**Assembly and inspection cell for one operator**

**Who and why**
- Young device makers and contract assemblers moving from the bench to small series.
- Products change often, and first cells are wanted within four months of release.
- A middle-priced machine: uptime counts more than the last saving.

**What it does**
- The operator loads a part and gets it back at the same place.
- In between: two camera inspections and one pressing step of 400 N.
- Failed parts end up under lock.

**Parts**
- Up to 90 x 250 mm in plan, 90 to 120 mm high, 3 kg.
- Room beside the operator for 5 kg of good parts.

**Targets**
- Move from station to station: 1 s at most, repeating within 0.2 mm.
- Standing work: hands 900 to 1,250 mm above the floor, middle of the part within 250 mm of the front edge.
- Product change in 15 minutes; tooling for one more product stored in the cell.
- Access to each automatic station: at least 700 mm wide, 800 mm high.

**Site**
- Plot 2.6 m wide, 1.8 m deep, with everything that opens in daily use; electrical maintenance may use the aisle. Ceiling 3.2 m.
- At most 600 kg; fork truck, 80 mm under the frame.
- 400 V three-phase, 700 W; compressed air at 6 bar.
- Dry, clean room; surfaces are wiped daily.
- Takes 400 x 300 x 170 mm stacking bins.

**Safety**
- Distances to ISO 13855; emergency stop; lockable supplies.

**Volume and making**
- 12 cells a year.
- The maker is a special-machine builder with machining, sheet metal, welding, printing and wiring shops, and suppliers for castings, mouldings, profiles, gears, coatings and automation components.

**Design reasoning**

**Bringing the part back to the same hands**

The operator loads and unloads at one place, so the transport has to be a loop. Four seats in a line, each about 330 mm long for a 250 mm part, make 1,320 mm, and the part ends a metre from the person who loaded it. That needs a return lane. A dial needs none. I put the seats at 468 mm radius, a quarter turn apart: loading in front, first camera on the left, press at the rear, second camera and reject on the right.

Next, what carries the part? Closed seats would need a gripper to lift a failed part out. I leave the seats open below and let the parts slide on a fixed ring track lined with acetal. A piece of that track at the right station is a gate. It draws back 125 mm, its edge moves from radius 528 to 403, and the part, whose inner side lies at 423, falls through the deck into a bin. The press also gains, as its force goes through the track into a 50 mm post and not into the dial.

**Turning 8 kg m² in under a second**

Four 3 kg parts give 12 x 0.468² = 2.6 kg m². With the 800 mm disc, four outer carriers, nests and baffles I estimate 8 kg m². The parts drag with 12 x 9.81 x 0.2 x 0.468 = 11 N m.

I buy a programmable barrel cam indexer of 8:1 with a 7.5:1 worm gearbox and a 370 W motor. At the dial that is 1,400 / 60 = 23 rpm, or 140 deg/s, and 2.5 x 60 x 0.7 = 105 N m. The motor's rotor, about 0.001 kg m², counts 60² times at the dial and adds 3.6 kg m². A move in 1 s then needs about 90 N m with the drag. With all 105 N m it takes 0.64 + 0.30 = 0.94 s. The gearbox's 5 arcmin of backlash is divided by eight in the cam and leaves 0.09 mm at a nest.

The disc is 15 mm aluminium. The carriers are 10 mm, each located by a pin and a dowel in a slot. Nests are milled acetal, dropped in on two dowels and held by two screws, so a product change is eight screws. Runners in the base hold eight spare nests, which is two products.

The press is a 32 mm cylinder: 804 mm² x 0.6 MPa = 480 N. Its 25 mm aluminium bridge spans 740 mm between two columns, as a span of 580 would leave only 540 mm of access between them. The moment is 480 x 740 / 4 = 89 N m, and with 88 mm of width left beside the rod's bore the stress is about 10 MPa. The bridge bends by 480 x 740³ / (48 x 70,000 x 88 x 25³ / 12) = 0.5 mm; at 20 mm thickness it would be 1 mm.

**Keeping hands out without pushing the operator away**

A light curtain at the front would have to stand 2,000 mm/s x 0.15 s = 300 mm before the moving nests. The reach to the part's middle would then be about 360 mm, against the 250 allowed. I use two-hand control instead: shrouded buttons under the deck's front corners, held while dial, press or gate moves. ISO 13855 asks 1,600 x 0.15 + 250 = 490 mm. From button to the loading opening's lower corner it is √(395² + 264²) = 475 mm with the opening at its widest, and the dial turns 50 mm behind it: 525 mm in all. Stopping in 0.15 s takes 11.6 x 2.44 / 0.15 = 189 N m, and the drive peaks at 200.

The other three sides need large openings. A hinged 800 mm door at the rear would take the depth to about 2.3 m, over the 1.8 m plot. The doors therefore lift 900 mm. A door weighs about 11 kg. A 32 mm cylinder lifts with 691 mm² x 0.6 MPa = 415 N against 110 N of weight, and a rod lock holds it. Air only lifts. Closing is by weight against 0.6 bar, which leaves under 70 N at the edge. The price is height: the cylinders end at 2,890 mm.

**Frame and skins for twelve a year**

At twelve a year, and with first cells due in four months, no mould or casting pays. I keep to cut, bent, sawn, turned and milled pieces and catalogue units.

The base is welded from 50 and 40 mm square stainless tube with 3 mm walls, which can be wiped and needs no paint after welding. On it lies one 20 mm aluminium deck, the datum for indexer, track and posts. It weighs 88 kg before its openings are cut. The same plate in steel would be about 170 kg heavier and break the 600 kg limit.

Above the deck I use 30 x 30 slotted profile rather than a welded frame, because cameras, lamps and walls will move with each product. Walls and covers are laser-cut, bent sheet. Plastic walls stand in the slots, with 2 mm above them to grow.

At the front, two covers leave a 280 mm loading opening, which shutters narrow to 206 mm for short parts. Below, a drawer closes the front under the dial and catches what falls past it. Good parts go into a swinging tray on the right. Its arm turns on a bronze sleeve clamped by the screw, so the screw's tightness doesn't set the drag.

**Wires, air and order of building**

The electrical cabinet hangs beside the base, because bins, nest rack and chute fill the inside. Leads for cameras and monitor rise through the indexer's 50 mm standing bore. Air lines for doors and press rise in the two hollow rear corners. Valves and inspection computer sit behind a screwed rear cover.

Weld and fit out the base first. Screw the posts to the deck from below, then lower it on the base. Drawer, indexer, track and dial follow, then press, roof and doors, then covers, screens and tray. The cabinet and wiring come last. For service, the left track length comes out to free the gearmotor.

**Check against the brief**

- Station move: 0.94 s calculated, without time to settle; to be tested.
- Repeat within 0.2 mm: 0.09 mm at the nest from backlash alone; to be tested. Missed for the part itself in a plain nest: its 100 x 280 mm window leaves a 90 x 250 mm part 30 mm of play along the travel. Each product needs a nest cut to its outline, with 0.2 - 0.09 = 0.11 mm of play at most. That outline has to come from the product's drawing, and the model has only the plain nest. Whether parts still drop through so close a fit at the gate is to be tested.
- Inspections: both cameras hang 520 mm above the tallest part; lens and light have to be chosen for the faults sought.
- Pressing: 480 N against 400, and still 430 with a tenth lost to seal friction; met.
- Part size and mass: met in plan, by the 100 x 280 mm window, and in mass. Height isn't shown: only 2 mm, less the sheets' tolerances, are left above a 120 mm part where it passes under the step's screws. They must be 6 mm long, not 8, to leave 4 mm. The part sensor looks 83 mm above the track, so it sees parts from 90 mm.
- Working height: covers at 1,130 mm, track at 1,002 mm; met for loading. Met at the tray, where parts are lifted over an arm: its top is at 1,125 mm, so that even the top of a 120 mm part crosses it at 1,125 + 120 = 1,245 mm. Missed at the two hand buttons, which sit at 806 mm. They must rise by at least 94 mm; that takes them above the deck, which now roofs their shrouds, so these need a lid. Reach: 177 mm from the deck's edge, 215 from the drawer's handle; met.
- Good parts: about 120 N with the tray, at most 0.4 m out, so 120 x 0.4 / 0.04 = 1.2 kN on an M6 screw that takes several; met, but 5 kg is a single part at 3 kg each.
- Product change in 15 minutes: to be tested. Tool storage: two products, met.
- Access: the door openings are 800 x 900 mm; met at both camera stations. At the press, the 40 mm columns leave 740 - 40 = 700 mm between them just inside the rear door; met in width, with nothing to spare. Missed in height, as the bridge crosses the opening 345 mm above the deck and leaves 900 - 345 - 25 = 530 mm over it. The full height is free only with the press lifted off its columns, where two screws hold it. This stays open: the bridge has to rise 520 mm, as the pad hangs 64 mm below it, with as much more stroke and a hole in the roof for the longer cylinder, or the buyer has to allow access with the press off, which isn't asked yet. The rear door's switch sits nearer the middle than those of the side doors, as the right column would partly cover its cable hole.
- Plot: 2.28 of 2.6 m at the tray's widest swing, 1.57 of 1.8 m deep with the drawer out; met. Height 2.89 of 3.2 m, met.
- Mass: 542 kg estimated, to be weighed. Fork space: 95 mm under the sills for 80, met.
- Power: 700 W estimated with the motor at full load, so no slack; to be metered.
- Bins: two below and one for rejects, behind a lock; met.
- Wiping: met on tube and sheet; the profiles' open slots need cover strips, which aren't drawn, and those that guide the doors have to be brushed out.
- Stopping time: to be tested. The 525 mm allow 0.17 s, the switches' reaction included, so there is little to spare. Braking alone takes 0.15 s, and raised buttons come nearer the opening, so they must also move outward, as far as the measured stop with all reaction times asks and clear of the tray's swing. Their place has to be worked out from that measurement. The model that follows still has them under the deck, and it can't be released before they are moved and the nest is cut to its product.
- Drawer: missed, as its front is 85 mm from the dial and ISO 13855 asks at least 1,600 x 0.15 = 240. It needs a lock until the dial stands, which the model lacks, and the doors' rod locks must wait as long.
- Lockable isolator and air valve, emergency stop: met.
- First cell in four months: to be worked out from the suppliers' delivery times. Price: not costed.

Not all weak spots are solved yet. The track has no post under the loading place, because the drawer runs there. A 3 kg part bends it by roughly 0.4 mm, and the curve adds to that; the full sum must be held against the 1 mm ramps at the joints. A long reject may stand on end in the hopper, and then the front panel must come off. The chute must be reshaped, and tried with 250 mm parts, before release. One I can't accept is a low gap right of the bins; I estimate 800 mm from there to the gate, round two edges, and ISO 13857 asks 850 mm where a whole arm fits through. So a 2 mm sheet, screwed to the shelf's leg, closes the gap but for slits of 6 mm. The reject bin's own opening is nearer still: with the bin out, it is about 440 mm from there to the hole in the deck and 160 mm on to the gate, 600 mm in all. So this bin needs a safety switch that stops dial and gate, as the drawer has. The model still lacks it and can't be released without it. There is no set-up mode with a guard open, which is safe but slows fault-finding.

design.py (build123d, millimetres) builds the pieces and their assembly, and ends with product, the parts list, where each made piece names the folder of its shop programs. Its other words: bodies: what moves as one, the first standing still; joins: how the copies of a body hold; joints: a tree, each at 0 in the pose drawn; flexible: thin and springy; stops: copies that meet at the end of a range; couples: gears, screws, belts and cables; cables: drawn only; order: each copy with the way it comes from, and how far; show: about six seconds of the product at work; carries: the load of its use; yearly: how many are made in a year; spec: the ratings, loads, sizes and flows of such a product; drives: what moves each axis; tools: tool points with their payload; unit: two parts of one bought reducer or screw. Part 1 of 5:

FILE: design.py
"""Four-station dial cell for assembly and inspection, with three lifting doors."""
import math
from collections import defaultdict
from contextlib import contextmanager

from build123d import *


X, Y, Z = Vector(1, 0, 0), Vector(0, 1, 0), Vector(0, 0, 1)
BOTH = (-1, 1)
CUT = Mode.SUBTRACT
ON_BASE = (Align.CENTER, Align.CENTER, Align.MIN)


def spot(x, y, z, way=Z, along=None):
    """A place whose own z looks that way, out of the work; its own x runs along a slot, or level."""
    if along is None:
        along = X if abs(way.Z) > 0.9 else Z.cross(way)
    return Plane((x, y, z), x_dir=along, z_dir=way).location


def turned(angle):
    return Rot(0, 0, angle)


def polar(radius, *angles):
    return [(radius * math.cos(math.radians(a)), radius * math.sin(math.radians(a))) for a in angles]


def square(x, y):
    return [(i * x, j * y) for i in BOTH for j in BOTH]


def level(points, z=0, way=Z, along=None):
    return [spot(x, y, z, way, along) for x, y in points]


# ---- Screws and stock
PITCH = {3: 0.5, 4: 0.7, 5: 0.8, 6: 1, 8: 1.25, 10: 1.5, 12: 1.75, 16: 2}
CLEAR = {3: 3.4, 4: 4.5, 5: 5.5, 6: 6.6, 8: 9, 10: 11, 12: 13.5}
STANDOFF_D, CLINCH_D, RIVET_NUT_D, RIVET_NUT_L, RIVET_NUT_HEAD = {3: 4.2, 5: 7.1}, 6.4, {5: 7, 6: 9}, 12, 1.5
DOWEL_HOLE = {5: 4.97, 6: 5.98, 8: 7.98}  # reamed under size, so that an m6 dowel is always tight
SLIP_HOLE = {6: 6.07, 8: 8.07}  # for the dowel's free end
PLUG_GRIP, TAPE_T, LEAD_IN = 0.08, 0.8, 0.5
LOOSE = 6.5  # for M5 across bends and in long panels
THIN, SHEET, THICK, CATCH_T, BRACKET_T = 1.5, 2, 3, 4, 5
PROFILE, HALF, HEAVY = 30, 15, 40
SLOT, SLOT_LIP, CORE_BORE, CORE_THREAD = 8.2, 2.2, 6.8, 24
SLOT_DEPTH = {PROFILE: 9, HEAVY: 12}
SLOT_ROOM = {PROFILE: 16.5, HEAVY: 20}

# ---- Base
BASE_W, BASE_D = 1300, 1150
TUBE, TOP_TUBE, TUBE_WALL, TUBE_R = 50, 40, 3, 5
LEG_Z, FOOT_PLATE, LEG_PLATE = 65, 20, 10
DECK_Z, DECK_T, DECK_FRONT = 850, 20, -685
FRAME_Z = DECK_Z - DECK_T
LEG_X, LEG_Y = (BASE_W - TUBE) / 2, (BASE_D - TUBE) / 2
LEG_L = FRAME_Z - LEG_Z - FOOT_PLATE - LEG_PLATE
LONG_SPAN, SIDE_SPAN = BASE_W - 2 * TUBE, BASE_D - 2 * TUBE
SILL_Z, EYE_Z, EYE_X, EYE_SLEEVE_D = 120, 685, 490, 20
KEY_HOLE = 12  # in the top rails, under each post screw that they cover
FRONT_LEG_HOLES, REAR_LEG_HOLE = (176, 473, 541), 792
TOP_RAIL_Z = FRAME_Z - TOP_TUBE / 2
CROSS_X = 150  # cross members under the indexer
SILL_TOP = SILL_Z + TUBE / 2
FLOOR_Z = SILL_TOP + SHEET
FRONT, RIGHT = Pos(0, -BASE_D / 2), Pos(BASE_W / 2, 0) * turned(90)
REAR, LEFT = Pos(0, BASE_D / 2) * turned(180), Pos(-BASE_W / 2, 0) * turned(270)
LONG_SILL_SCREWS, SIDE_SILL_SCREWS = (-552, -244, -92, 449), (-400, 400)
PANEL_SCREWS = (-442, 442)
CABINET_SCREWS = (150, PANEL_SCREWS[1])
SUPPLY_OPENING = (-255, -137, 14, 112)
AIR_OPENING = (-530, -335, 30, 290)  # in the rear panel, at the lock-out valve, gauge and filter bowl
SERVICE_AT, SERVICE_OPENING, SERVICE_LAP, SERVICE_SCREWS = (-60, 250), (440, 420), 22, square(232, 170)  # in the rear panel
STUB_Z, STUB_L, STUB_SCREWS = 425, 360, (50, 310)

# ---- Rack, bins and chute
RACK_X, RACK_Y, RACK_POST_L = (-565, -365), (-500, -200), 515
RACK_LEVELS = [200 + 115 * k for k in range(4)]
RUNNER_L, RUNNER_W, RUNNER_H, RUNNER_WEB, RUNNER_LEDGE, RUNNER_SCREW_Z = 420, 35, 30, 18, 8, 20
DIVIDER_X, DIVIDER_H, DIVIDER_REAR, MID_SILL_X = -180, RACK_POST_L - 2 * SHEET, 430, -200
CABLE_SHELF, CABLE_SHELF_SCREWS = (-598, 120, -515, 60), [(MID_SILL_X, -400), (MID_SILL_X, 20)]
CABLE_CLAMP_X, CABLE_CLAMP_SCREWS = -586, [(0, -52), (0, 52)]
BIN_W, BIN_L, BIN_H = 300, 400, 170
BIN_X, BIN_FRONT, REJECT_X, REJECT_FRONT = (5, 325), -555, 297, -514
BIN_GUIDE, BIN_GUIDE_NOSE, BIN_GUIDE_SCREWS, BIN_PLAY = (24, 280, 20), (7, 30), [(0, -100), (0, 100)], 2
CATCH_W, CATCH_REACH, CATCH_KNEE, CATCH_CRANK, CATCH_SQUARE = 24, 60, 17, 22, 8.2
SHELF_Z, SHELF_RIGHT, SHELF_D, SHELF_SCREWS = 327, 490, 470, (100, 400)
PANEL_Y, PANEL_Z = -BASE_D / 2 + TUBE, 345
PANEL_TOP_SCREWS, PANEL_FACE_SCREW, BIN_LOCK = (-120, 200, 550), (-145, 580), (209, 540)
CHUTE_SLOPE, CHUTE_L, CHUTE_MOUTH, CHUTE_CHEEK, HOPPER_SLOPE = 40, 380, 256, 200, 56
APRON_SLOPE, APRON_L, CHUTE_SENSOR_AT, CHUTE_SENSOR_SCREWS = 20, 180, (-70, 35), [(-18, 0), (18, 0)]
CHUTE_AT = (CROSS_X + TOP_TUBE / 2, REJECT_FRONT + BIN_L - 18, SHELF_Z + BIN_H + 6)
CHUTE_W = BASE_W / 2 - THIN - TOP_TUBE - CHUTE_AT[0]
CHUTE_LEFT_SCREWS, CHUTE_RIGHT_SCREWS = (-120, 80), (-250, 50)
DROP = (384, 590, -215, 330)
VALVES_AT = (140, 390)
FLOOR_UNITS = {"Air unit": Pos(430, 490) * turned(90), "Safety valve": Pos(262, 400), "Valve terminal": Pos(*VALVES_AT), "Computer": Pos(-75, 380)}
UNIT_SCREWS, VALVES, VALVE_PITCH = [(0, -110), (0, 110)], 8, 21

# ---- Dial; its own zero lies on the deck
DIAL_Y = -40
STATIONS = (0, 90, 180, 270)
INDEXER_H, FLANGE_D, CAM_Y, CAM_Z, FOLLOWERS = 140, 185, -75, 52, 8
INDEXER_HALF, WORM_X, WORM_Z, WORM_RATIO = 120, -199, 92, 7.5
INDEXER_BOLTS, INDEXER_DOWELS = square(90, 140), [(0, -140), (0, 140)]
GEARBOX_SCREWS = [(CAM_Y + y, CAM_Z + z) for y, z in square(32, 32)]
HUB_BOLTS, HUB_DOWELS = polar(62.5, *range(0, 360, 60)), polar(62.5, 30, 210)
HUB_H, HUB_BORE, SPIGOT_D, SPIGOT_H, SPIGOT_PLAY = 45, 84, 100, 8, 0.1
DIAL_DOWEL_L, DIAL_DOWEL_IN, DISC_SLOT_L = 16, 10, 10
DISC_Z, DISC_D, DISC_T, DISC_COUNTERBORE = INDEXER_H + HUB_H, 800, 15, 8.5
CARRIER_IN, CARRIER_OUT, CARRIER_T, CARRIER_GAP = 340, 558, 10, 1
CARRIER_BOLT_R = 365
CARRIER_BOLTS, CARRIER_DOWEL = polar(CARRIER_BOLT_R, -35, -12, 12, 35), 41
DISC_PIN_R, CARRIER_PIN_R, DATUM_D, DATUM_HEAD, DATUM_L, LOCATING_L = 385, 542, 8.04, (14, 3), 9, 24
NEST_R, NEST_WINDOW, NEST_BODY, NEST_T = 468, (100, 280, 25), (116, 296, 33), 20  # for parts 90 to 120 high
NEST_FLANGE, NEST_FLANGE_T, NEST_PLAY, NEST_LEAD, NEST_LEAD_ANGLE = (124, 328, 35), 4, 0.75, 4, 30
NEST_SCREWS, NEST_DOWELS, NEST_SLOT_L = [(-20, -156), (20, 156)], [(0, -156), (0, 156)], 8
BAFFLE_IN, BAFFLE_OUT, BAFFLE_SIDE, BAFFLE_H = 402, 550, 190, 80
BAFFLE_FOOT = (100, 22)
BAFFLE_SCREWS = [(430, BAFFLE_SIDE + 16), (BAFFLE_SIDE + 16, 430)]
TRACK_IN, TRACK_OUT, TRACK_T, LINER_T, LINER_SCREW_R = 392, 535, 8, 4, 401  # parts ride on its liners under the open nests
TRACK_GAP, TRACK_JOINT, RAMP_DROP, RAMP_ANGLE = 3, 2, 1, 30  # ramps at every joint of liners and gate
TRACK_Z = DISC_Z - CARRIER_T - NEST_T - TRACK_GAP - LINER_T - TRACK_T
# Each length of track: the angles of its ends, its posts and its liner's screws. The left one comes out to change the gearmotor
TRACKS = {"Rear": ((0, 135), polar(408, 33) + polar(NEST_R, 45, 128), (28, 63, 98, 132)),
          "Left": ((135, 218), polar(NEST_R, 142, 180, 211), (138, 164, 190, 215)),
          "Front": ((218, 360), polar(NEST_R, 225, 315) + polar(408, 327), (221, 249, 277, 305, 332))}
TRACK_POSTS, ANVIL_AT = [post for _, posts, _ in TRACKS.values() for post in posts], (0, NEST_R)
GATE_W, GATE_IN, GATE_OUT, GATE_T, GATE_PLAY, GATE_STROKE = 340, 375, 528, TRACK_T + LINER_T, 1, 125
GATE_SCREWS = [(410, -20), (410, 20)]  # inside the parts' path
GATE_RAIL_X, GATE_RAIL_Y, GATE_RAIL_W, GATE_RAIL_T, GATE_RAIL_SCREWS = (245, 495), 182, 50, 12, (385, 470)
GATE_GROOVES = [NEST_R + 26 * k for k in (-1, 0, 1)]
GATE_BODY_X, GATE_BODY_L, GATE_Z, GATE_POSTS = 114, 162, 108, [(CROSS_X, 0), (245, 0)]
PRESS_COLUMNS, COLUMN_L, BRIDGE_T, PRESS_STROKE, PUNCH_L = [(-370, 525), (370, 525)], 345, 25, 100, 56  # 700 of access between the columns
PAD_D, PAD_NECK, PAD_DROP = 30, 20, 7
HOME_SENSOR_AT, HOME_SENSOR_Z = polar(CARRIER_BOLT_R, 270 - 35)[0], 146  # set 1.5 under the one long carrier bolt

# ---- Air cylinders to ISO 15552, bore 32
BARREL, BORE, BOSS_D, ROD_D, ROD_OUT, ROD_THREAD = 45, 32, 30, 12, 26, 22
END_COVER, PISTON, ROD_LOCK, ROD_NUT = 32, 30, 36, 5
CYLINDER_BOLTS = square(16.25, 16.25)
PORT_D, PORT_PITCH = 9.73, 0.907  # G1/8

# ---- Enclosure
ROOF_Z = 1850
RAIL_Z = ROOF_Z - THICK - HALF
POST_SPAN, GUIDE_X, GUIDE_Y = 415, 633, 550
FRONT_Y, BACK_Y = DIAL_Y - POST_SPAN, DIAL_Y + POST_SPAN
GUIDE_TOP, FRONT_TOP = 2075, 2095
HEADER_INSET = 47
HEADER_X = GUIDE_X - HEADER_INSET
OPENING, WING, SHORT = 2 * POST_SPAN - PROFILE, GUIDE_X - POST_SPAN - PROFILE, GUIDE_Y - BACK_Y - PROFILE
CORE_X, CORE_Y, CORE_Z = 255, 270, 1060
WALL_Z, WALL_H, WALL_SCREW, SLOT_WALL_T = 1135, 680, 280, 8
SLOT_WALL_ROOM = 2  # in the rail's slot, for the plastic walls to grow in the warm
WALL_MID, PARTITION_ANGLE = WALL_Z + WALL_H / 2, 50
CORNER_X, CORNER_Y, CORNER_SCREW, DUCT = 612, 537, 400, 58
ALCOVE_Y = DIAL_Y - CORE_Y + HALF
WINDOW = (-384, -322, 1245, 1450)
ROOF_SCREWS_ALONG_X = [(-524, BACK_Y), (524, BACK_Y), (0, DIAL_Y - CORE_Y), (0, DIAL_Y + CORE_Y)]
ROOF_SCREWS_ALONG_Y = [(s * x, y) for s in BOTH for x, y in ((HEADER_X, -370), (HEADER_X, 290), (POST_SPAN, 450))]
ENTRY, ENTRY_CUTOUT, ENTRY_SCREWS = (60, 148, 12), (36, 112), [(0, -65), (0, 65)]
ROOF_ENTRY, WALL_ENTRY = (-322, 18), (-30, 115)
CAMERA_DROP = 170
DUCT_HOLES, MOTOR_HOLE, TOOL_HOLE = [(-530, 460), (530, 460)], (-330, 20), (0, 200)  # cable ways in the deck
CENTRE_BORE, SWITCH_HOLE, STOP_BUTTON_HOLE, AIR_HOLE_X, DUCT_EXIT_Z, CORE_EXIT_Y = 50, (-47, 0), (375, -500), -82, 1780, -110
DECK_WAYS = {"Large deck grommet": (70, [*DUCT_HOLES, MOTOR_HOLE, TOOL_HOLE]), "Centre grommet": (48, [(0, DIAL_Y)])}
WALL_HOLE, ROOF_HOLE, DECK_EARTH, FLOOR_EARTH = 50, 26, (-60, -300), (-120, 110)
DUCT_WALL_SCREW = (-86, 492)

# ---- Doors; their own x looks outward from the guide posts
DOORS = {"left door": Pos(-GUIDE_X, DIAL_Y) * turned(180), "rear door": Pos(0, GUIDE_Y) * turned(90), "right door": Pos(GUIDE_X, DIAL_Y)}
DOOR_STROKE, LEAF_Z, LEAF_W, LEAF_H = 900, 1760, 796, 1032
LEAF_IN = HALF - THICK
STRIP_Y, STRIP_TONGUE, STRIP_SCREWS = 385, 8, [47 + 235 * k for k in range(5)]
DOOR_RAIL_SCREWS, LIFT_SCREWS, LIFT_T = (-300, 300), (-20, 20), 5
MAST_X, MAST_FOOT_T, MAST_FOOT_SCREWS = -16, 10, (-40, -26, 26, 40)
LIFT_Z = ROOF_Z + MAST_FOOT_T - ROD_OUT - ROD_NUT - 0.5
DOOR_SWITCH_AT = [(-1.5, -345), (-1.5, -260), (-1.5, -345)]  # the rear one keeps clear of the press column and the door rail's screw
DOOR_SWITCH_SCREWS = [(0, -12), (0, 12)]

# ---- Loading place
LEDGE_X, FLAP_Y, LEDGE_Y, FLAP_POST_L, LEDGE_POST_L = 410, -670, -640, 160, 190
LEDGE_RAIL = (-535, 650)
COVER_Z, COVER_IN, COVER_OUT, COVER_FRONT, COVER_REAR = 1130, 140, 430, LEDGE_Y + HALF, -345
COVER_RAIL_SCREWS, COVER_FEET = (180, 370), [(448, -600), (448, -495)]
SHUTTER_X, SHUTTER_REAR, SHUTTER_TRAVEL, SHUTTER_SCREWS, SHUTTER_DROP = (103, 185), -392, 37, (185, 225), 32
SHUTTER_GRIP_X, SHUTTER_GRIP_DROP = 118, 14
STEP_Y, STEP_W, STEP_H, STEP_SCREW = -365, 780, 115, (300, -380)
HATCH, HATCH_Z, HATCH_SCREW_X = (230, 92), 60, 80
PLATE_SCREWS_Z = (1269, 1326)
REST_AT, REST_SIZE, REST_T, REST_PAD, REST_PAD_H, REST_SCREWS = (280, -500), 155, 12, (-51, 25, -61, 21), 8, [(-42, 60), (50, -50)]
REST_REBATE = (21, 2.5)  # the shutter slides under it
STOP_AT = (398, -580)
# The loaded dial (8 kg m2) stands within 0.15 s, for which ISO 13855 asks 490.
HAND_X, HAND_SCREWS, SPARE_HOLES = 535, (-612, -594), (-656, -638)
HAND_LEAD_X, HAND_LEAD_Z, FASCIA_HOLE = 510, 763, 20  # the buttons' leads pass through the fascia
DRAWER_W, DRAWER_D, DRAWER_H, DRAWER_FRONT, DRAWER_LIFT = 600, 280, 40, (786, 151), 6
DRAWER_HOLES = [(-326, 129), (-307, 129), (-270, 141), (-214, 141), (344, 36)]
SLIDE_L, SLIDE_T, SLIDE_Z, SLIDE_TRAVEL, SLIDE_SCREWS = 300, 12.7, 28, 215, (30, 250)
DRAWER_Y, DRAWER_GUIDE_L, DRAWER_GUIDE_H, DRAWER_GUIDE_FOOT, DRAWER_GUIDE_SCREWS = -683, 280, 46, 32, [(21, -80), (21, 80)]
GUARD_SWITCHES = [*(door * Pos(*at) for door, at in zip(DOORS.values(), DOOR_SWITCH_AT)), Pos(-90, DRAWER_Y + DRAWER_D + 14) * turned(-90)]
DECK_WAYS["Small deck grommet"] = (32, [STOP_BUTTON_HOLE, *(tuple((switch * Pos(*SWITCH_HOLE)).position)[:2] for switch in GUARD_SWITCHES)])
HANDLE_SPAN, HANDLE_Z = 96, 110

# ---- Lamps and screens
LIGHT_L, LIGHT_Y, LIGHT_SIZE = 870, -713, (110, 40)
LIGHT_SCREWS, LIGHT_BRACKET_SCREWS = [(s * x, -30) for s in BOTH for x in (190, 210)], (-150, 150)
MONITOR, MONITOR_AT, MONITOR_ROD_L = (404, 350, 35), (75, -495, 1728), 148
VESA = square(50, 50)  # VESA 100, M4
STACK_D, STACK_AT, STACK_BASE, STACK_TIER, STACK_SCREWS = 40, (-25, -35, 2066), 55, 35, (-24, -46)
POCKET, POCKET_Z, POCKET_SCREW = (72, 238, 340), 1557, 120

# ---- Panel arm and tray, each on a knuckle at the front right post
KNUCKLE_H, KNUCKLE_R, KNUCKLE_FOOT, KNUCKLE_PIVOT, KNUCKLE_SCREWS = 50, 24, 13, (55, -50), (10, 40)
ARM_KNUCKLE = Pos(GUIDE_X, FRONT_Y - HALF, 1808) * turned(-90) * Pos(*KNUCKLE_PIVOT)
TRAY_KNUCKLE = Pos(GUIDE_X + HALF, FRONT_Y, 1125) * Pos(*KNUCKLE_PIVOT)
LINK_L, LINK_T, LINK_ANGLE, SWIVEL = 52, 30, 225, (-10, 120)
SLEEVE_D, FRICTION_T, SLEEVE_HEAD, STOP_R, STOP_ANGLE = 20, 2, 4, 17.5, 190
DISC_SPRING, SPRING_GAP = (40, 20.4, 1), 1.65  # DIN 2093 C 40, 2.3 high when free: it presses with 880 N, and the arm drags 3.5 N m
SLEEVE_PLAY, SLEEVE_HEAD_D, STOP_PIN_L, STOP_PIN_IN, STOP_HOLE, STOP_PLAY = 0.06, 38, 20, 14, 15, 1.6
STOP_GROOVE = [STOP_ANGLE - 90 - LINK_ANGLE - end - s * STOP_PLAY for s, end in zip(BOTH, SWIVEL[::-1])]
ARM_TUBE_D, ARM_TUBE_L, CLAMP_SLIT, CLAMP_EAR, CLAMP_SCREW_X = 30, 484, 7, 15, 31
TOUCH, TOUCH_Z, TOUCH_ANGLE, TOUCH_STANDOFF, TOUCH_SCREWS, TOUCH_CLAMP_Z = (330, 276, 62), 1478, 60, 61, (-30, 30), 38
TRAY_ANGLE, TRAY_ARM, TRAY_RAILS, TRAY_SPAN, TRAY_H = -60, (34, 350), (65, 335), (-80, 330), 140
TRAY_SWIVEL, PIVOT_TAIL, PIVOT_W, PIVOT_BORE, PIVOT_GRIP, PIVOT_GROOVE = (-5, 60), -40, 50, 10.2, 14, 5
PIVOT_TOP, TRAY_SLEEVE_L = HEAVY - FRICTION_T, 2 * HEAVY + SPRING_GAP  # a friction washer lies on the block, a disc spring under it
TRAY_GROOVE = [STOP_ANGLE - TRAY_ANGLE - end - s * STOP_PLAY for s, end in zip(BOTH, TRAY_SWIVEL[::-1])]
TRAY_SCREWS, GUSSET, GUSSET_SCREW = (-55, 290), 45, 30

# ---- Cabinet; its own zero is the lower front corner next to the base
CABINET_AT, CABINET_W, CABINET_H = (-BASE_W / 2, -548, 92), 400, 731
CABINET_D = 500
CABINET_DOOR, CABINET_DOOR_Z, CABINET_LOCK = (394, 590, 24), 3, (-40, 400)
CABINET_HINGE, CABINET_PORT, PORT_HOLE = (-CABINET_W - 4, -0.5), (300, 610), 80
HINGE_Z, HINGE_L, HINGE_SCREWS = CABINET_DOOR_Z + 10, CABINET_DOOR[1] - 20, (50, 285, 520)
PLATE, PLATE_Z, PLATE_STANDOFF, PLATE_SCREWS = (320, 540), 300, 15, square(148, 245)
DIN_ROWS, DIN_L, DIN_SCREWS = (205, 20, -135), 280, (-133, 133)  # EN 60715 rail, 35 x 7.5
WIRE_DUCT, WIRE_DUCT_ROWS = (25, 40), (105, -60)
KEYHOLE_D, KEYHOLE_DROP, DRIVER_HOLE = 12, 12, 12
BOARD, BOARD_AT, BOARD_SCREWS, BOARD_STANDOFF = (100, 70, 1.6), (60, -230), square(45, 30), 10
BOARD_PLUGS = [(20 * k - 30, -24) for k in range(4)]
ISOLATOR_AT, INLET_AT = (200, 620), (330, 60)  # in the left wall


# ======== Features that many pieces share
def field(x0, x1, y0, y1, r=0, mode=Mode.ADD):
    with Locations(((x0 + x1) / 2, (y0 + y1) / 2)):
        if r:
            RectangleRounded(abs(x1 - x0), abs(y1 - y0), r, mode=mode)
        else:
            Rectangle(abs(x1 - x0), abs(y1 - y0), mode=mode)


def outline(*points, mode=Mode.ADD):
    area = sum(a[0] * b[1] - a[1] * b[0] for a, b in zip(points, points[1:] + points[:1]))
    Polygon(*(points if area > 0 else points[::-1]), align=None, mode=mode)


def symmetric(*points):
    """The right half of an outline, with its left half."""
    return [*points, *((-x, y) for x, y in reversed(points))]


def holes(points, d):
    with Locations(*points):
        Circle(d / 2, mode=CUT)


def round_corners(sketch, points, r):
    fillet([sketch.vertices().sort_by_distance((x, y, 0))[0] for x, y in points], r)


def block(x0, x1, y0, y1, z0, z1, mode=Mode.ADD):
    with Locations(((x0 + x1) / 2, (y0 + y1) / 2, (z0 + z1) / 2)):
        Box(abs(x1 - x0), abs(y1 - y0), abs(z1 - z0), mode=mode)


def boss(d, z0, z1, at=(Location(),), mode=Mode.ADD):
    with Locations(*(place * Pos(0, 0, z0) for place in at)):
        Cylinder(d / 2, z1 - z0, align=ON_BASE, mode=mode)


def drill(seats, d, depth):
    boss(d, -depth, 0, seats, CUT)


def tap_blind(seats, d, depth, pitch=None):
    """A thread, with its core hole three pitches deeper."""
    pitch = pitch or PITCH[d]
    drill(seats, d, depth)
    drill(seats, round(d - pitch + 0.01, 1), depth + 3 * pitch)


def spin(*points):
    """A round body from (radius, z) points."""
    with BuildSketch(Plane.XZ) as section:
        outline(*points)
    revolve(section.sketch, Axis.Z)


def fold(face, middle, out, width, t, angle=90, length=0):
    """Bends the sheet on a plane at one edge, with an inside radius of one thickness, and gives the flange's plane (y outward)."""
    way = (face.x_dir * out[0] + face.y_dir * out[1]).normalized()
    edge = Plane(face.from_local_coords(middle), x_dir=way.cross(face.z_dir), z_dir=face.z_dir)
    centre = Pos(0, 0, 2 * t if angle > 0 else -t)
    with BuildSketch(Plane(edge.origin + edge.z_dir * t / 2, x_dir=edge.x_dir, z_dir=way)) as section:
        Rectangle(width, t)
    revolve(section.sketch, Axis((edge.location * centre).position, edge.x_dir * math.copysign(1, angle)), abs(angle))
    flange = Plane(edge.location * centre * Rot(angle, 0, 0) * centre.inverse())
    if length:
        with BuildSketch(flange) as flat:
            field(-width / 2, width / 2, 0, length)
        extrude(flat.sketch, t)
    return flange


def tube_section(size, plane):
    with BuildSketch(plane) as section:
        RectangleRounded(size, size, TUBE_R)
        RectangleRounded(size - 2 * TUBE_WALL, size - 2 * TUBE_WALL, TUBE_R - TUBE_WALL, mode=CUT)
    return section.sketch


def slotted_section(plane=Plane.XY, size=PROFILE):
    """Aluminium profile with 8 mm slots: 30 x 30, or 40 x 80."""
    half, room = size / 2, SLOT_ROOM[size] / 2
    floor, lip, web = half - SLOT_DEPTH[size], half - SLOT_LIP, 1.75
    cells = {0: STATIONS} if size == PROFILE else {half: (0, 90, 270), -half: (90, 180, 270)}
    with BuildSketch(plane) as section:
        RectangleRounded(size, size * len(cells), 2)
        with Locations(*(Pos(0, y) * turned(a) for y, sides in cells.items() for a in sides)):
            outline(*symmetric((floor - web, floor), (room, room + web), (room, lip), (SLOT / 2, lip), (SLOT / 2, half)), mode=CUT)
        holes([(0, y) for y in cells], CORE_BORE)
        if size == HEAVY:
            RectangleRounded(34, 14, 2, mode=CUT)
    return section.sketch


def tap_cores(*ends):
    drill(ends, 8, CORE_THREAD)


def rail_ends(length):
    return [spot(s * length / 2, 0, 0, X * s) for s in BOTH]


def bolt_ways(*seats):
    """Cross holes for the M8 frame bolts, whose heads sink to the slot's floor."""
    drill(seats, 14, SLOT_DEPTH[PROFILE])
    drill(seats, 8.4, PROFILE)


# ======== Base
def rivet_nut_holes(seats, d):
    with Locations(*seats):
        CounterSinkHole(RIVET_NUT_D[d] / 2, RIVET_NUT_D[d] / 2 + RIVET_NUT_HEAD, TUBE_WALL, 90)


def make_front_leg():
    with BuildPart() as leg:
        extrude(tube_section(TUBE, Plane.XY), LEG_L)
        rivet_nut_holes([spot(0, -TUBE / 2, STUB_Z + z - LEG_Z - FOOT_PLATE, -Y) for z in STUB_SCREWS], 6)
    return leg.part


def make_right_front_leg():
    with BuildPart() as leg:
        add(make_front_leg())
        drill([spot(TUBE / 2, 0, z - LEG_Z - FOOT_PLATE, X) for z in FRONT_LEG_HOLES], CLEAR[6], TUBE_WALL)
    return leg.part


def make_rear_leg():
    with BuildPart() as leg:
        extrude(tube_section(TUBE, Plane.XY), LEG_L)
        drill([spot(TUBE / 2, 0, REAR_LEG_HOLE - LEG_Z - FOOT_PLATE, X)], 10, TUBE_WALL)
    return leg.part


def leg_plate(thread, thickness):
    with BuildPart() as plate:
        with BuildSketch():
            RectangleRounded(TUBE, TUBE, TUBE_R)
            holes([(0, 0)], thread)
        extrude(amount=thickness)
    return plate.part


def make_foot_plate():
    return leg_plate(16, FOOT_PLATE)


def make_leg_cap():
    return leg_plate(10, LEG_PLATE)


def tube_rail(size, length, *rows, keys=()):
    """A tube along x; each row is a face and the holes for M5 rivet nuts along it. Through the key holes the posts are squared and retightened."""
    with BuildPart() as rail:
        extrude(tube_section(size, Plane.YZ), length / 2, both=True)
        for way, places in rows:
            rivet_nut_holes([spot(*(X * x + way * size / 2), way) for x in places], 5)
        if keys:
            drill(level(keys, size / 2), KEY_HOLE, size)
    return rail.part


def make_long_sill():
    return tube_rail(TUBE, LONG_SPAN, (Z, LONG_SILL_SCREWS))


def make_side_sill():
    return tube_rail(TUBE, SIDE_SPAN, (Z, SIDE_SILL_SCREWS))


def make_cabinet_sill():
    return tube_rail(TUBE, SIDE_SPAN, (Z, SIDE_SILL_SCREWS), (-Y, CABINET_SCREWS))


TOP_RAIL_IN = THIN + TOP_TUBE / 2


def make_long_top_rail():
    return tube_rail(TOP_TUBE, LONG_SPAN, (-Y, PANEL_SCREWS))


def make_rear_top_rail():
    with BuildPart() as rail:
        add(tube_rail(TOP_TUBE, LONG_SPAN, (-Y, PANEL_SCREWS), keys=[(s * POST_SPAN, BASE_D / 2 - TOP_RAIL_IN - GUIDE_Y) for s in BOTH]))
        drill([spot(s * EYE_X, -TOP_TUBE / 2, 0, -Y) for s in BOTH], EYE_SLEEVE_D + 0.25, TOP_TUBE)
    return rail.part


def make_side_top_rail():
    keys = [(s * y, BASE_W / 2 - TOP_RAIL_IN - GUIDE_X) for s in BOTH for y in (FRONT_Y, BACK_Y)]
    return tube_rail(TOP_TUBE, SIDE_SPAN, (-Y, (*PANEL_SCREWS, CABINET_SCREWS[0])), (Y, CHUTE_RIGHT_SCREWS), keys=keys)


def make_cross_member():
    return tube_rail(TOP_TUBE, BASE_D - 2 * (THIN + TOP_TUBE), (-Y, CHUTE_LEFT_SCREWS), keys=[(DIAL_Y, 0)])


def make_eye_rail():
    with BuildPart() as rail:
        add(tube_rail(TUBE, LONG_SPAN, (-Z, PANEL_TOP_SCREWS)))
        drill([spot(s * EYE_X, -TUBE / 2, 0, -Y) for s in BOTH], EYE_SLEEVE_D + 0.25, TUBE)
    return rail.part


def make_eye_sleeve():
    with BuildPart() as sleeve:  # welded through both walls of the tube
        boss(EYE_SLEEVE_D, -TUBE, 0)
        tap_blind([Location()], 12, CORE_THREAD)
    return sleeve.part


STUB_SEATS = [spot(0, -HEAVY, z, -Y) for z in STUB_SCREWS]


def make_stub_profile():
    with BuildPart() as stub:
        extrude(slotted_section(size=HEAVY), STUB_L)
        drill(STUB_SEATS, 11, SLOT_DEPTH[HEAVY])
        drill(STUB_SEATS, CLEAR[6], 2 * HEAVY)
    return stub.part


RACK_POSTS = [(x, y) for x in RACK_X for y in RACK_Y]
SHELF_FEET = [(SHELF_RIGHT + 16, BIN_FRONT + y) for y in SHELF_SCREWS]
FLOOR_NUTS = [FLOOR_EARTH] + SHELF_FEET + [tuple((unit * Pos(*screw)).position)[:2] for unit in FLOOR_UNITS.values() for screw in UNIT_SCREWS]
REJECT_BIN = Pos(REJECT_X, REJECT_FRONT + BIN_L / 2, SHELF_Z)
BIN_GUIDES = [REJECT_BIN * turned(a) * Pos((size + BIN_GUIDE[0]) / 2 + BIN_PLAY, 0) for a, size in ((0, BIN_W), (90, BIN_L), (180, BIN_W))]
BIN_GUIDE_SEATS = [guide * Pos(*screw) for guide in BIN_GUIDES for screw in BIN_GUIDE_SCREWS]


def make_floor():
    half = LONG_SPAN / 2 - 1 - 2 * SHEET
    with BuildPart() as floor:
        with BuildSketch():
            Rectangle(2 * (half - SHEET), BASE_D - 2 * TUBE_R)
            Rectangle(2 * half, SIDE_SPAN - 20)
            holes([(s * x, -s * LEG_Y) for s in BOTH for x in LONG_SILL_SCREWS], LOOSE)
            holes([(MID_SILL_X, y) for y in SIDE_SILL_SCREWS], LOOSE)
            holes(RACK_POSTS, CLEAR[8])
            holes(FLOOR_NUTS, CLINCH_D)
        extrude(amount=SHEET)
        for s in BOTH:
            fold(Plane.XY, (s * half, 0), (s, 0), SIDE_SPAN - 20, SHEET, -90, 18)
    return floor.part


def base_panel(span, top_screws, foot_screws, foot=SILL_TOP):
    """Cladding between two legs, standing on a flange that is folded inward."""
    width, face = span - 4, Plane.XZ.offset(-THIN)
    with BuildPart() as panel:
        with BuildSketch(face):
            field(-width / 2, width / 2, 2 * THIN, FRAME_Z - foot - 2)
            holes([(x, TOP_RAIL_Z - foot) for x in top_screws], LOOSE)
        extrude(amount=THIN)
        fold(face, (0, 2 * THIN), (0, -1), width, THIN, -90, 35)
        if foot_screws:
            drill([spot(x, TUBE / 2, THIN) for x in foot_screws], LOOSE, THIN)
    return panel.part


def make_right_panel():
    with BuildPart() as panel:
        add(base_panel(SIDE_SPAN, PANEL_SCREWS, SIDE_SILL_SCREWS))
        with BuildSketch(Plane.XZ):
            field(*SUPPLY_OPENING, 3)
        extrude(amount=-THIN, mode=CUT)
    return panel.part


def make_left_panel():
    with BuildPart() as panel:
        add(base_panel(SIDE_SPAN, (*PANEL_SCREWS, CABINET_SCREWS[0]), SIDE_SILL_SCREWS))
        drill([spot(-CABINET_AT[1] - CABINET_PORT[0], 0, CABINET_AT[2] + CABINET_PORT[1] - SILL_TOP, -Y)], 100, THIN)  # cable way
    return panel.part


def make_rear_panel():
    with BuildPart() as panel:
        add(base_panel(LONG_SPAN, PANEL_SCREWS, LONG_SILL_SCREWS, FLOOR_Z))
        with BuildSketch(Plane.XZ):
            field(*AIR_OPENING, 15)
            with Locations(SERVICE_AT):
                RectangleRounded(*SERVICE_OPENING, 15)
                with Locations(*SERVICE_SCREWS):
                    Circle(CLINCH_D / 2)
            with Locations(*((s * EYE_X, FRAME_Z - FLOOR_Z) for s in BOTH)):
                SlotCenterToCenter(TOP_TUBE, EYE_SLEEVE_D + 14, rotation=90)
        extrude(amount=-THIN, mode=CUT)
    return panel.part


FASCIA_Z = EYE_Z + TUBE / 2
FASCIA_WAYS = [spot(s * HAND_LEAD_X, 0, HAND_LEAD_Z - FASCIA_Z, -Y) for s in BOTH]


def make_fascia():
    """A fixed guard between eye rail and top rail, under the deck's overhang. It keeps arms from the reject gate"""
    with BuildPart() as fascia:
        add(base_panel(LONG_SPAN, PANEL_SCREWS, (), FASCIA_Z))
        drill(FASCIA_WAYS, FASCIA_HOLE, THIN)
    return fascia.part


def make_service_cover():
    """It comes off from outside, in front of the valves and the computer"""
    with BuildPart() as cover:
        with BuildSketch():
            RectangleRounded(*(size + 2 * SERVICE_LAP for size in SERVICE_OPENING), 10)
            holes(SERVICE_SCREWS, LOOSE)
            with Locations((0, -100)), GridLocations(110, 20, 3, 5):
                SlotOverall(90, 6, mode=CUT)
        extrude(amount=THIN)
    return cover.part


def make_divider():
    """Between rack and bins; its zero lies on the floor, in its left face."""
    front, bend = PANEL_Y + THIN, 2 * SHEET
    with BuildPart() as divider:
        with BuildSketch(Plane.YZ):
            field(front + bend, DIVIDER_REAR, bend, DIVIDER_H)
            field(front, front + 2 * bend, 0, DIVIDER_H - 280, mode=CUT)
            holes([(y, z + RUNNER_SCREW_Z - FLOOR_Z) for y in RACK_Y for z in RACK_LEVELS], CLINCH_D)
            holes([(BIN_FRONT + y, SHELF_Z - FLOOR_Z - 22) for y in SHELF_SCREWS], LOOSE)
        extrude(amount=SHEET)
        fold(Plane.YZ, (front + bend, DIVIDER_H - 140), (-1, 0), 280, SHEET, 90, 45)
        for s, z in zip(BOTH, (bend, DIVIDER_H)):
            fold(Plane.YZ, ((front + 2 * bend + DIVIDER_REAR) / 2, z), (0, s), DIVIDER_REAR - front - 2 * bend, SHEET, -90, 30)
        drill([spot(x - DIVIDER_X, y, RACK_POST_L) for x, y in CABLE_SHELF_SCREWS], CLINCH_D, SHEET)
        drill([spot(MID_SILL_X - DIVIDER_X, y, SHEET) for y in SIDE_SILL_SCREWS], LOOSE, SHEET)
        drill([spot(PANEL_FACE_SCREW[0] - DIVIDER_X, front, PANEL_FACE_SCREW[1] - FLOOR_Z, -Y)], CLINCH_D, SHEET)
    return divider.part


CABLE_CLAMP_AT = (CABLE_CLAMP_X, CABINET_AT[1] + CABINET_PORT[0])


def make_cable_shelf():
    """Ties the rack's posts to the divider, and the cables are tied down on it"""
    with BuildPart() as shelf:
        with BuildSketch():
            field(*CABLE_SHELF, 5)
            holes(RACK_POSTS, CLEAR[8] + 1)
            holes(CABLE_SHELF_SCREWS, LOOSE)
            with Locations(CABLE_CLAMP_AT):
                holes(CABLE_CLAMP_SCREWS, CLINCH_D)
            with Locations((-200, -230)), GridLocations(110, 110, 6, 5):
                SlotOverall(70, 24, mode=CUT)
        extrude(amount=SHEET)
    return shelf.part


GAP_PLATE = Pos(SHELF_RIGHT, PANEL_Y + 2, FLOOR_Z)
GAP_SEATS = [spot(0, 17, z, X) for z in (40, 140)]


def make_gap_plate():
    """Closes the low gap right of the bins, through which an arm could come too near the gate; drawn from the foot of the shelf's leg"""
    width, top, bend, face = LONG_SPAN / 2 - 6 - SHELF_RIGHT, PANEL_Z + 20 - FLOOR_Z, 2 * SHEET, Plane.XZ.offset(-SHEET)
    with BuildPart() as plate:
        with BuildSketch(face):
            field(bend, width, 6, top)
        extrude(amount=SHEET)
        fold(face, (bend, 90), (-1, 0), 160, SHEET, -90, 25)
        boss(LOOSE, 0, SHEET, GAP_SEATS, CUT)
    return plate.part


def make_shelf():
    """Its zero lies in the top of its front edge."""
    left, bend, top = DIVIDER_X + SHEET, 2 * SHEET, Plane.XY.offset(-SHEET)
    with BuildPart() as shelf:
        with BuildSketch(top):
            field(left + bend, SHELF_RIGHT - bend, 0, SHELF_D)
            holes([(x, -60) for x in BIN_X], 200)  # room for the fingers over each bin
            holes([(seat.position.X, seat.position.Y - BIN_FRONT) for seat in BIN_GUIDE_SEATS], CLINCH_D)
        extrude(amount=SHEET)
        fold(top, (left + bend, SHELF_D / 2), (-1, 0), SHELF_D, SHEET, -90, 30)
        height = SHELF_Z - FLOOR_Z - 2 * bend
        leg = fold(top, (SHELF_RIGHT - bend, SHELF_D / 2), (1, 0), SHELF_D, SHEET, -90, height)
        fold(leg, (0, height), (0, 1), SHELF_D, SHEET, 90, 25)
        drill([spot(left, y, -22, -X) for y in SHELF_SCREWS], CLINCH_D, SHEET)
        drill([spot(x, y - BIN_FRONT, FLOOR_Z + SHEET - SHELF_Z) for x, y in SHELF_FEET], LOOSE, SHEET)
        drill([Pos(0, -BIN_FRONT, -SHELF_Z) * GAP_PLATE * seat for seat in GAP_SEATS], CLINCH_D, SHEET)
    return shelf.part


def make_bin_guide():
    """Two lead the reject bin under the chute, and a third stops it there."""
    half, end = BIN_GUIDE[0] / 2, BIN_GUIDE[1] / 2
    nose, shoulder = half - BIN_GUIDE_NOSE[0], end - BIN_GUIDE_NOSE[1]
    with BuildPart() as guide:
        with BuildSketch():
            outline(*symmetric((nose, -end), (half, -shoulder), (half, shoulder), (nose, end)))
            holes(BIN_GUIDE_SCREWS, LOOSE)
        extrude(amount=BIN_GUIDE[2])
    return guide.part


def make_front_panel():
    left, right, top, face = DIVIDER_X, LONG_SPAN / 2 - 6, EYE_Z - TUBE / 2 - PANEL_Z, Plane.XZ.offset(-THIN)
    with BuildPart() as panel:
        with BuildSketch(face):
            field(left, right, 0, top - 2 * THIN)
            field(REJECT_X - BIN_W / 2 - 10, REJECT_X + BIN_W / 2 + 10, 0, BIN_H, mode=CUT)
            holes([(PANEL_FACE_SCREW[0], PANEL_FACE_SCREW[1] - PANEL_Z)], LOOSE)
            holes([(BIN_LOCK[0], BIN_LOCK[1] - PANEL_Z)], 16.3)
        extrude(amount=THIN)
        fold(face, ((left + right) / 2, top - 2 * THIN), (0, 1), right - left, THIN, 90, 35)
        drill([spot(x, -TUBE / 2, top) for x in PANEL_TOP_SCREWS], LOOSE, THIN)
    return panel.part


RUNNER_SEATS = [spot(0, s * (RACK_Y[1] - RACK_Y[0]) / 2, RUNNER_SCREW_Z, X, Z) for s in BOTH]


def make_rack_runner():
    """A pair of them holds a spare nest."""
    with BuildPart() as runner:
        with BuildSketch(Plane.XZ):
            field(0, RUNNER_W, 0, RUNNER_H)
            field(RUNNER_WEB, RUNNER_W, RUNNER_LEDGE, RUNNER_H, mode=CUT)
        extrude(amount=RUNNER_L / 2, both=True)
        boss(CLEAR[5], 0, RUNNER_WEB, RUNNER_SEATS, CUT)
    return runner.part


CHUTE_SEATS = [spot(x, y - CHUTE_AT[1], TOP_RAIL_Z - CHUTE_AT[2], way)
               for x, way, screws in ((SHEET, X, CHUTE_LEFT_SCREWS), (CHUTE_W - SHEET, -X, CHUTE_RIGHT_SCREWS)) for y in screws]
CHUTE_SENSOR = spot(0, *CHUTE_SENSOR_AT, -X)


def make_chute():
    """Drawn from the left end of its lip. The leaning side steers parts to the bin, along a valley of 36 degrees."""
    slope, lean, bend = math.radians(CHUTE_SLOPE), math.radians(HOPPER_SLOPE), 2 * SHEET
    bed, top = Plane.XY.rotated((CHUTE_SLOPE, 0, 0)), FRAME_Z - CHUTE_AT[2] - 5
    mouth, knee = Vector(CHUTE_MOUTH, 0), Vector(CHUTE_MOUTH + CHUTE_L * math.sin(slope) / math.tan(lean), CHUTE_L)
    valley = knee - mouth
    out = Vector(valley.Y, -valley.X).normalized()
    with BuildPart() as chute:
        with BuildSketch(bed):
            outline((bend, bend), *((p.X, p.Y) for p in (mouth + out * bend / out.Y, mouth, knee, knee + out * bend / out.Y)), (bend, CHUTE_L + bend))
            field(2 * bend, knee.X - 20, CHUTE_L, CHUTE_L + 2 * bend)
        extrude(amount=SHEET)
        fold(bed, ((2 * bend + knee.X - 20) / 2, CHUTE_L + 2 * bend), (0, 1), knee.X - 20 - 2 * bend, SHEET, APRON_SLOPE - CHUTE_SLOPE, APRON_L)
        wall = fold(bed, (bend, CHUTE_L / 2 + bend), (-1, 0), CHUTE_L, SHEET)
        low, high = (wall.from_local_coords((s * CHUTE_L / 2, 0)) for s in BOTH)
        with BuildSketch(Plane.YZ):
            outline((low.Y, low.Z), (high.Y, high.Z), (high.Y - (top - high.Z) * math.tan(slope), top), (-20, top), (-CHUTE_CHEEK, top / 2), (-CHUTE_CHEEK, low.Z))
        extrude(amount=SHEET)
        flange = fold(bed, (mouth + knee) / 2, (out.X, out.Y), valley.length, SHEET, math.degrees(math.acos(math.cos(slope) * math.cos(lean))))
        side = Plane(flange.from_local_coords((valley.length / 2, 0)), x_dir=-Y, z_dir=flange.z_dir)
        rear = side.to_local_coords(flange.from_local_coords((-valley.length / 2, 0)))
        rise = (CHUTE_W - bend * (1 - math.sin(lean)) - side.origin.X) / math.cos(lean)
        with BuildSketch(side):
            outline((0, 0), (CHUTE_CHEEK, 0), (CHUTE_CHEEK, rise), (rear.X + 30, rise), (rear.X, rear.Y))
        extrude(amount=SHEET)
        fold(side, (0, rise), (0, 1), 2 * CHUTE_CHEEK, SHEET, 90 - HOPPER_SLOPE, 50)
        drill(CHUTE_SEATS, LOOSE, SHEET)
        drill([CHUTE_SENSOR], 16, SHEET)
        drill([CHUTE_SENSOR * seat for seat in level(CHUTE_SENSOR_SCREWS)], CLEAR[4], SHEET)
    return chute.part


# ======== Deck
FRONT_POSTS = [(s * GUIDE_X, FRONT_Y) for s in BOTH]
SIDE_POSTS = [(s * GUIDE_X, BACK_Y) for s in BOTH]
REAR_POSTS = [(s * POST_SPAN, GUIDE_Y) for s in BOTH]
INNER_POSTS = [(s * POST_SPAN, y) for s in BOTH for y in (FRONT_Y, BACK_Y)]
FLAP_POSTS, LEDGE_POSTS = ([(s * LEDGE_X, y) for s in BOTH] for y in (FLAP_Y, LEDGE_Y))
SLIDE_Y = DRAWER_Y + THICK
DRAWER_GUIDES = [Pos(0, SLIDE_Y + DRAWER_GUIDE_L / 2) * turned(a) * Pos(DRAWER_W / 2 + SLIDE_T, 0) for a in (0, 180)]
DRAWER_GUIDE_BOLTS = [guide * Pos(*screw) for guide in DRAWER_GUIDES for screw in DRAWER_GUIDE_SCREWS]


def about_dial(points):
    return [(x, y + DIAL_Y) for x, y in points]


POST_BOLTS = FRONT_POSTS + SIDE_POSTS + REAR_POSTS + INNER_POSTS + FLAP_POSTS + LEDGE_POSTS + about_dial([*TRACK_POSTS, ANVIL_AT, *GATE_POSTS, *PRESS_COLUMNS])
HOME_BOLTS = [(HOME_SENSOR_AT[0] + 45, HOME_SENSOR_AT[1] + s * 10) for s in BOTH]


def make_deck():
    with BuildPart() as deck:
        with BuildSketch():
            field(-BASE_W / 2, BASE_W / 2, DECK_FRONT, BASE_D / 2, 4)
            field(*DROP, 10, CUT)
            for d, points in DECK_WAYS.values():
                holes(points, d)
            holes(square(LEG_X, LEG_Y), 12)
            holes(about_dial(INDEXER_BOLTS), 10)
            holes(about_dial(INDEXER_DOWELS), DOWEL_HOLE[8])
            holes([(s * HAND_X, y) for s in BOTH for y in HAND_SCREWS + SPARE_HOLES], 5)
            holes([DECK_EARTH] + about_dial(HOME_BOLTS) + [(s * x, y) for s in BOTH for x, y in COVER_FEET], 5)
            holes(DRAWER_GUIDE_BOLTS + [switch * Pos(*screw) for switch in GUARD_SWITCHES for screw in DOOR_SWITCH_SCREWS], 5)
        extrude(amount=DECK_T)
        with Locations(*level(POST_BOLTS, 0, -Z)):
            CounterSinkHole(CLEAR[8] / 2, 9, DECK_T, 90)
    return deck.part

# ======== Dial and stations
def make_hub():
    """A spigot at each end centres it in the indexer's flange and in the disc, before its dowels enter."""
    outer, spigot, top = FLANGE_D / 2, (SPIGOT_D - SPIGOT_PLAY) / 2, HUB_H + SPIGOT_H
    upper = [(outer, HUB_H - 1), (outer - 1, HUB_H), (spigot, HUB_H), (spigot, top - 1), (spigot - 1, top), (HUB_BORE / 2, top)]
    with BuildPart() as hub:
        spin(*upper, *((r, HUB_H - z) for r, z in reversed(upper)))
        drill(level(HUB_BOLTS, HUB_H), CLEAR[8], HUB_H)
        drill(level(HUB_DOWELS, HUB_H), DOWEL_HOLE[8], HUB_H)
    return hub.part


DISC_BOLTS = [turned(a) * seat for a in STATIONS for seat in level(CARRIER_BOLTS, DISC_T)]


def make_dial_disc():
    x, y = polar(CARRIER_BOLT_R, CARRIER_DOWEL)[0]
    with BuildPart() as disc:
        with BuildSketch():
            Circle(DISC_D / 2)
            holes([(0, 0)], SPIGOT_D)
            holes(polar(DISC_PIN_R, *STATIONS), 8)
            holes(HUB_DOWELS[:1], SLIP_HOLE[8])
            with Locations(*(turned(a) * Pos(x, y) for a in STATIONS)):  # each clocks a carrier about its locating pin
                SlotOverall(DISC_SLOT_L, SLIP_HOLE[8], rotation=math.degrees(math.atan2(y, x - DISC_PIN_R)), mode=CUT)
        extrude(amount=DISC_T)
        with Locations(*level(HUB_BOLTS, DISC_T), *DISC_BOLTS):
            CounterBoreHole(CLEAR[8] / 2, 7.5, DISC_COUNTERBORE, DISC_T)
    return disc.part


def nest_room(width, length, r, mode=Mode.ADD):
    RectangleRounded(width + 2 * NEST_PLAY, length + 2 * NEST_PLAY, r + NEST_PLAY, mode=mode)


def make_carrier():
    """A quarter of the outer ring, drawn about the dial's axis."""
    gap = CARRIER_GAP / math.sqrt(2)
    with BuildPart() as carrier:
        with BuildSketch():
            Circle(CARRIER_OUT)
            Circle(CARRIER_IN, mode=CUT)
            outline((gap, 0), (CARRIER_OUT + gap, -CARRIER_OUT), (CARRIER_OUT + gap, CARRIER_OUT), mode=Mode.INTERSECT)
            with Locations((NEST_R, 0)):
                nest_room(*NEST_BODY, CUT)
                holes(NEST_SCREWS, 5)
                holes(NEST_DOWELS, DOWEL_HOLE[6])
            holes([(CARRIER_PIN_R, 0), (DISC_PIN_R, 0), *CARRIER_BOLTS], 8)
            holes([(BAFFLE_SCREWS[0][0], s * BAFFLE_SCREWS[0][1]) for s in BOTH], 7)
            holes(polar(CARRIER_BOLT_R, CARRIER_DOWEL), DOWEL_HOLE[8])
        extrude(amount=CARRIER_T)
        with BuildSketch(Plane.XY.offset(CARRIER_T)), Locations((NEST_R, 0)):
            nest_room(*NEST_FLANGE)
        extrude(amount=-NEST_FLANGE_T, mode=CUT)
    return carrier.part


def make_nest():
    """The change part: it drops into the carrier from above, on two dowels. Drawn from its top."""
    with BuildPart() as nest:
        with BuildSketch():
            RectangleRounded(*NEST_FLANGE)
            holes(NEST_SCREWS, LOOSE)
            holes(NEST_DOWELS[:1], SLIP_HOLE[6])
            with Locations(NEST_DOWELS[1]):
                SlotOverall(NEST_SLOT_L, SLIP_HOLE[6], rotation=90, mode=CUT)  # clocks the nest and leaves the acetal room to grow
        extrude(amount=-NEST_FLANGE_T)
        for size, mode in ((NEST_BODY, Mode.ADD), (NEST_WINDOW, CUT)):
            with BuildSketch():
                RectangleRounded(*size)
            extrude(amount=-CARRIER_T - NEST_T, mode=mode)
        top = nest.faces().sort_by(Axis.Z)[-1]
        chamfer(top.inner_wires().sort_by(SortBy.LENGTH)[-1].edges(), NEST_LEAD, angle=90 - NEST_LEAD_ANGLE, reference=top)
    return nest.part


def make_baffle():
    """Shades the gap under the partitions between two stations: the top and ends of a welded box."""
    bend, top, edge = 2 * SHEET, Plane.XY.offset(BAFFLE_H - SHEET), BAFFLE_SIDE + 2 * SHEET
    inner, outer = math.sqrt((BAFFLE_IN + SHEET) ** 2 - BAFFLE_SIDE ** 2), math.sqrt((BAFFLE_OUT - SHEET) ** 2 - edge ** 2)
    with BuildPart() as baffle:
        with BuildSketch(top):
            Circle(BAFFLE_OUT - SHEET)
            Circle(BAFFLE_IN + SHEET, mode=CUT)
            field(edge, BAFFLE_OUT, edge, BAFFLE_OUT, mode=Mode.INTERSECT)
        extrude(amount=SHEET)
        for middle, out in ((((inner + outer) / 2, edge), (0, -1)), ((edge, (inner + outer) / 2), (-1, 0))):
            end = fold(top, middle, out, outer - inner, SHEET, -90, BAFFLE_H - 2 * bend)
            fold(end, (0, BAFFLE_H - 2 * bend), (0, 1), BAFFLE_FOOT[0], SHEET, -90, BAFFLE_FOOT[1])
        drill(level(BAFFLE_SCREWS, SHEET), CLINCH_D, SHEET)
    return baffle.part


def baffle_arc(radius):
    """The angle that a wall of that inside radius spans."""
    return 90 - 2 * math.degrees(math.asin(BAFFLE_SIDE / radius))


def baffle_wall(radius):
    with BuildPart() as wall:
        with BuildSketch(Plane.XZ):
            field(radius, radius + SHEET, 0, BAFFLE_H)
        revolve(revolution_arc=baffle_arc(radius))
    return wall.part


def make_inner_baffle_wall():
    return baffle_wall(BAFFLE_IN)


def make_outer_baffle_wall():
    return baffle_wall(BAFFLE_OUT - SHEET)


def headed_pin(length):
    with BuildPart() as pin:
        boss(DATUM_HEAD[0], 0, DATUM_HEAD[1])
        boss(DATUM_D, -length, 0)
        chamfer(pin.edges().sort_by(Axis.Z)[0], 0.5)
    return pin.part


def make_datum_pin():
    return headed_pin(DATUM_L)


def make_locating_pin():
    return headed_pin(LOCATING_L)


def ramps(top, edges):
    chamfer(edges, RAMP_DROP / math.tan(math.radians(RAMP_ANGLE)), RAMP_DROP, reference=top)


def track_plan(side):
    """The ring between that length's two joints, less the room for the gate."""
    start, end = TRACKS[side][0]
    with BuildSketch() as plan:
        Circle(TRACK_OUT)
        Circle(TRACK_IN, mode=CUT)
        outline((0, 0), *polar(2 * TRACK_OUT, start, (start + end) / 2, end), mode=Mode.INTERSECT)
        with Locations(turned(start), turned(end)):
            field(0, 2 * TRACK_OUT, -TRACK_JOINT / 2, TRACK_JOINT / 2, mode=CUT)
        field(0, 2 * TRACK_OUT, -GATE_W / 2 - GATE_PLAY, GATE_W / 2 + GATE_PLAY, mode=CUT)
    return plan.sketch


GATE_RAIL_BOLTS = {side: [(x, s * GATE_RAIL_Y) for x in GATE_RAIL_SCREWS] for s, side in zip(BOTH, ("Front", "Rear"))}


def track(side):
    with BuildPart() as plate:
        extrude(track_plan(side), TRACK_T)
        with Locations(*level(TRACKS[side][1], TRACK_T)):
            CounterSinkHole(CLEAR[8] / 2, 9, TRACK_T, 90)
        if side in GATE_RAIL_BOLTS:
            with Locations(*level(GATE_RAIL_BOLTS[side], TRACK_T)):
                CounterSinkHole(CLEAR[6] / 2, 6.75, TRACK_T, 90)
        drill(level(polar(LINER_SCREW_R, *TRACKS[side][2]), TRACK_T), 5, TRACK_T)
    return plate.part


def liner(side):
    """The wear face. It covers the track's screws, and its own lie inside the parts' path."""
    with BuildPart() as sheet:
        extrude(track_plan(side), LINER_T)
        top = sheet.faces().sort_by(Axis.Z)[-1]
        ramps(top, top.edges().filter_by(GeomType.LINE))
        drill(level(polar(LINER_SCREW_R, *TRACKS[side][2]), LINER_T), LOOSE, LINER_T)
    return sheet.part


def make_rear_track():
    return track("Rear")


def make_left_track():
    return track("Left")


def make_front_track():
    return track("Front")


def make_rear_liner():
    return liner("Rear")


def make_left_liner():
    return liner("Left")


def make_front_liner():
    return liner("Front")


def pillar(d, length, head=True):
    """A round spacer with an M8 thread in its foot, and in its head."""
    with BuildPart() as bar:
        Cylinder(d / 2, length, align=ON_BASE)
        tap_blind([spot(0, 0, 0, -Z), *[spot(0, 0, length)] * head], 8, CORE_THREAD)
    return bar.part


def make_track_post():
    return pillar(25, TRACK_Z)


def make_anvil_post():
    return pillar(50, TRACK_Z, head=False)


def make_gate_post():
    return pillar(25, GATE_Z)


def make_press_column():
    return pillar(40, COLUMN_L)


def make_gate():
    with BuildPart() as gate:
        with BuildSketch():
            field(GATE_IN, GATE_OUT, -GATE_W / 2, GATE_W / 2)
        extrude(amount=GATE_T)
        top = gate.faces().sort_by(Axis.Z)[-1]
        ramps(top, top.edges().filter_by(Axis.X))
        with Locations(*((x, 0, GATE_T) for x in GATE_GROOVES)):
            Box(6, GATE_W, 4, mode=CUT)  # dirt grooves
        with Locations(*level(GATE_SCREWS, GATE_T)):
            CounterSinkHole(CLEAR[6] / 2, 6.75, GATE_T, 90)
    return gate.part


def make_gate_rail():
    """Screwed under a track's end, it carries the gate level with the liner over the whole stroke"""
    with BuildPart() as bar:
        with BuildSketch():
            field(*GATE_RAIL_X, -GATE_RAIL_W / 2, GATE_RAIL_W / 2, 8)
            holes([(x, 0) for x in GATE_RAIL_SCREWS], 6)
        extrude(amount=GATE_RAIL_T)
    return bar.part


def make_press_bridge():
    """Drawn about the ram."""
    x, y = PRESS_COLUMNS[1][0], PRESS_COLUMNS[1][1] - NEST_R
    with BuildPart() as bridge:
        with BuildSketch() as plan:
            outline(*symmetric((50, -40), (x + 22, y - 25), (x + 22, y + 22)))
            fillet(plan.vertices(), 10)
            holes([(0, 0)], BOSS_D + 1)
            holes(CYLINDER_BOLTS, CLEAR[6])
            holes([(-x, y), (x, y)], CLEAR[8])
        extrude(amount=BRIDGE_T)
    return bridge.part


def make_press_pad():
    with BuildPart() as pad:
        spin((0, 0), (PAD_D / 2, 0), (PAD_D / 2, 20), (PAD_NECK / 2, 25), (PAD_NECK / 2, PUNCH_L), (0, PUNCH_L))
        chamfer([pad.edges().sort_by(Axis.Z)[k] for k in (0, -1)], 1)
        tap_blind([spot(0, 0, PUNCH_L)], 10, ROD_THREAD + 3, 1.25)
    return pad.part


def make_sensor_bracket():
    """Holds the home sensor under the carriers; drawn about the sensor."""
    with BuildPart() as bracket:
        with BuildSketch():
            field(28, 58, -20, 20)
            holes([(x - HOME_SENSOR_AT[0], y - HOME_SENSOR_AT[1]) for x, y in HOME_BOLTS], CLEAR[5])
        extrude(amount=THICK)
        web = fold(Plane.XY, (28, 0), (-1, 0), 40, THICK, 90, HOME_SENSOR_Z - 4 * THICK)
        fold(web, (0, HOME_SENSOR_Z - 4 * THICK), (0, 1), 40, THICK, -90, 33)
        drill([spot(0, 0, HOME_SENSOR_Z)], 12.5, THICK)
    return bracket.part
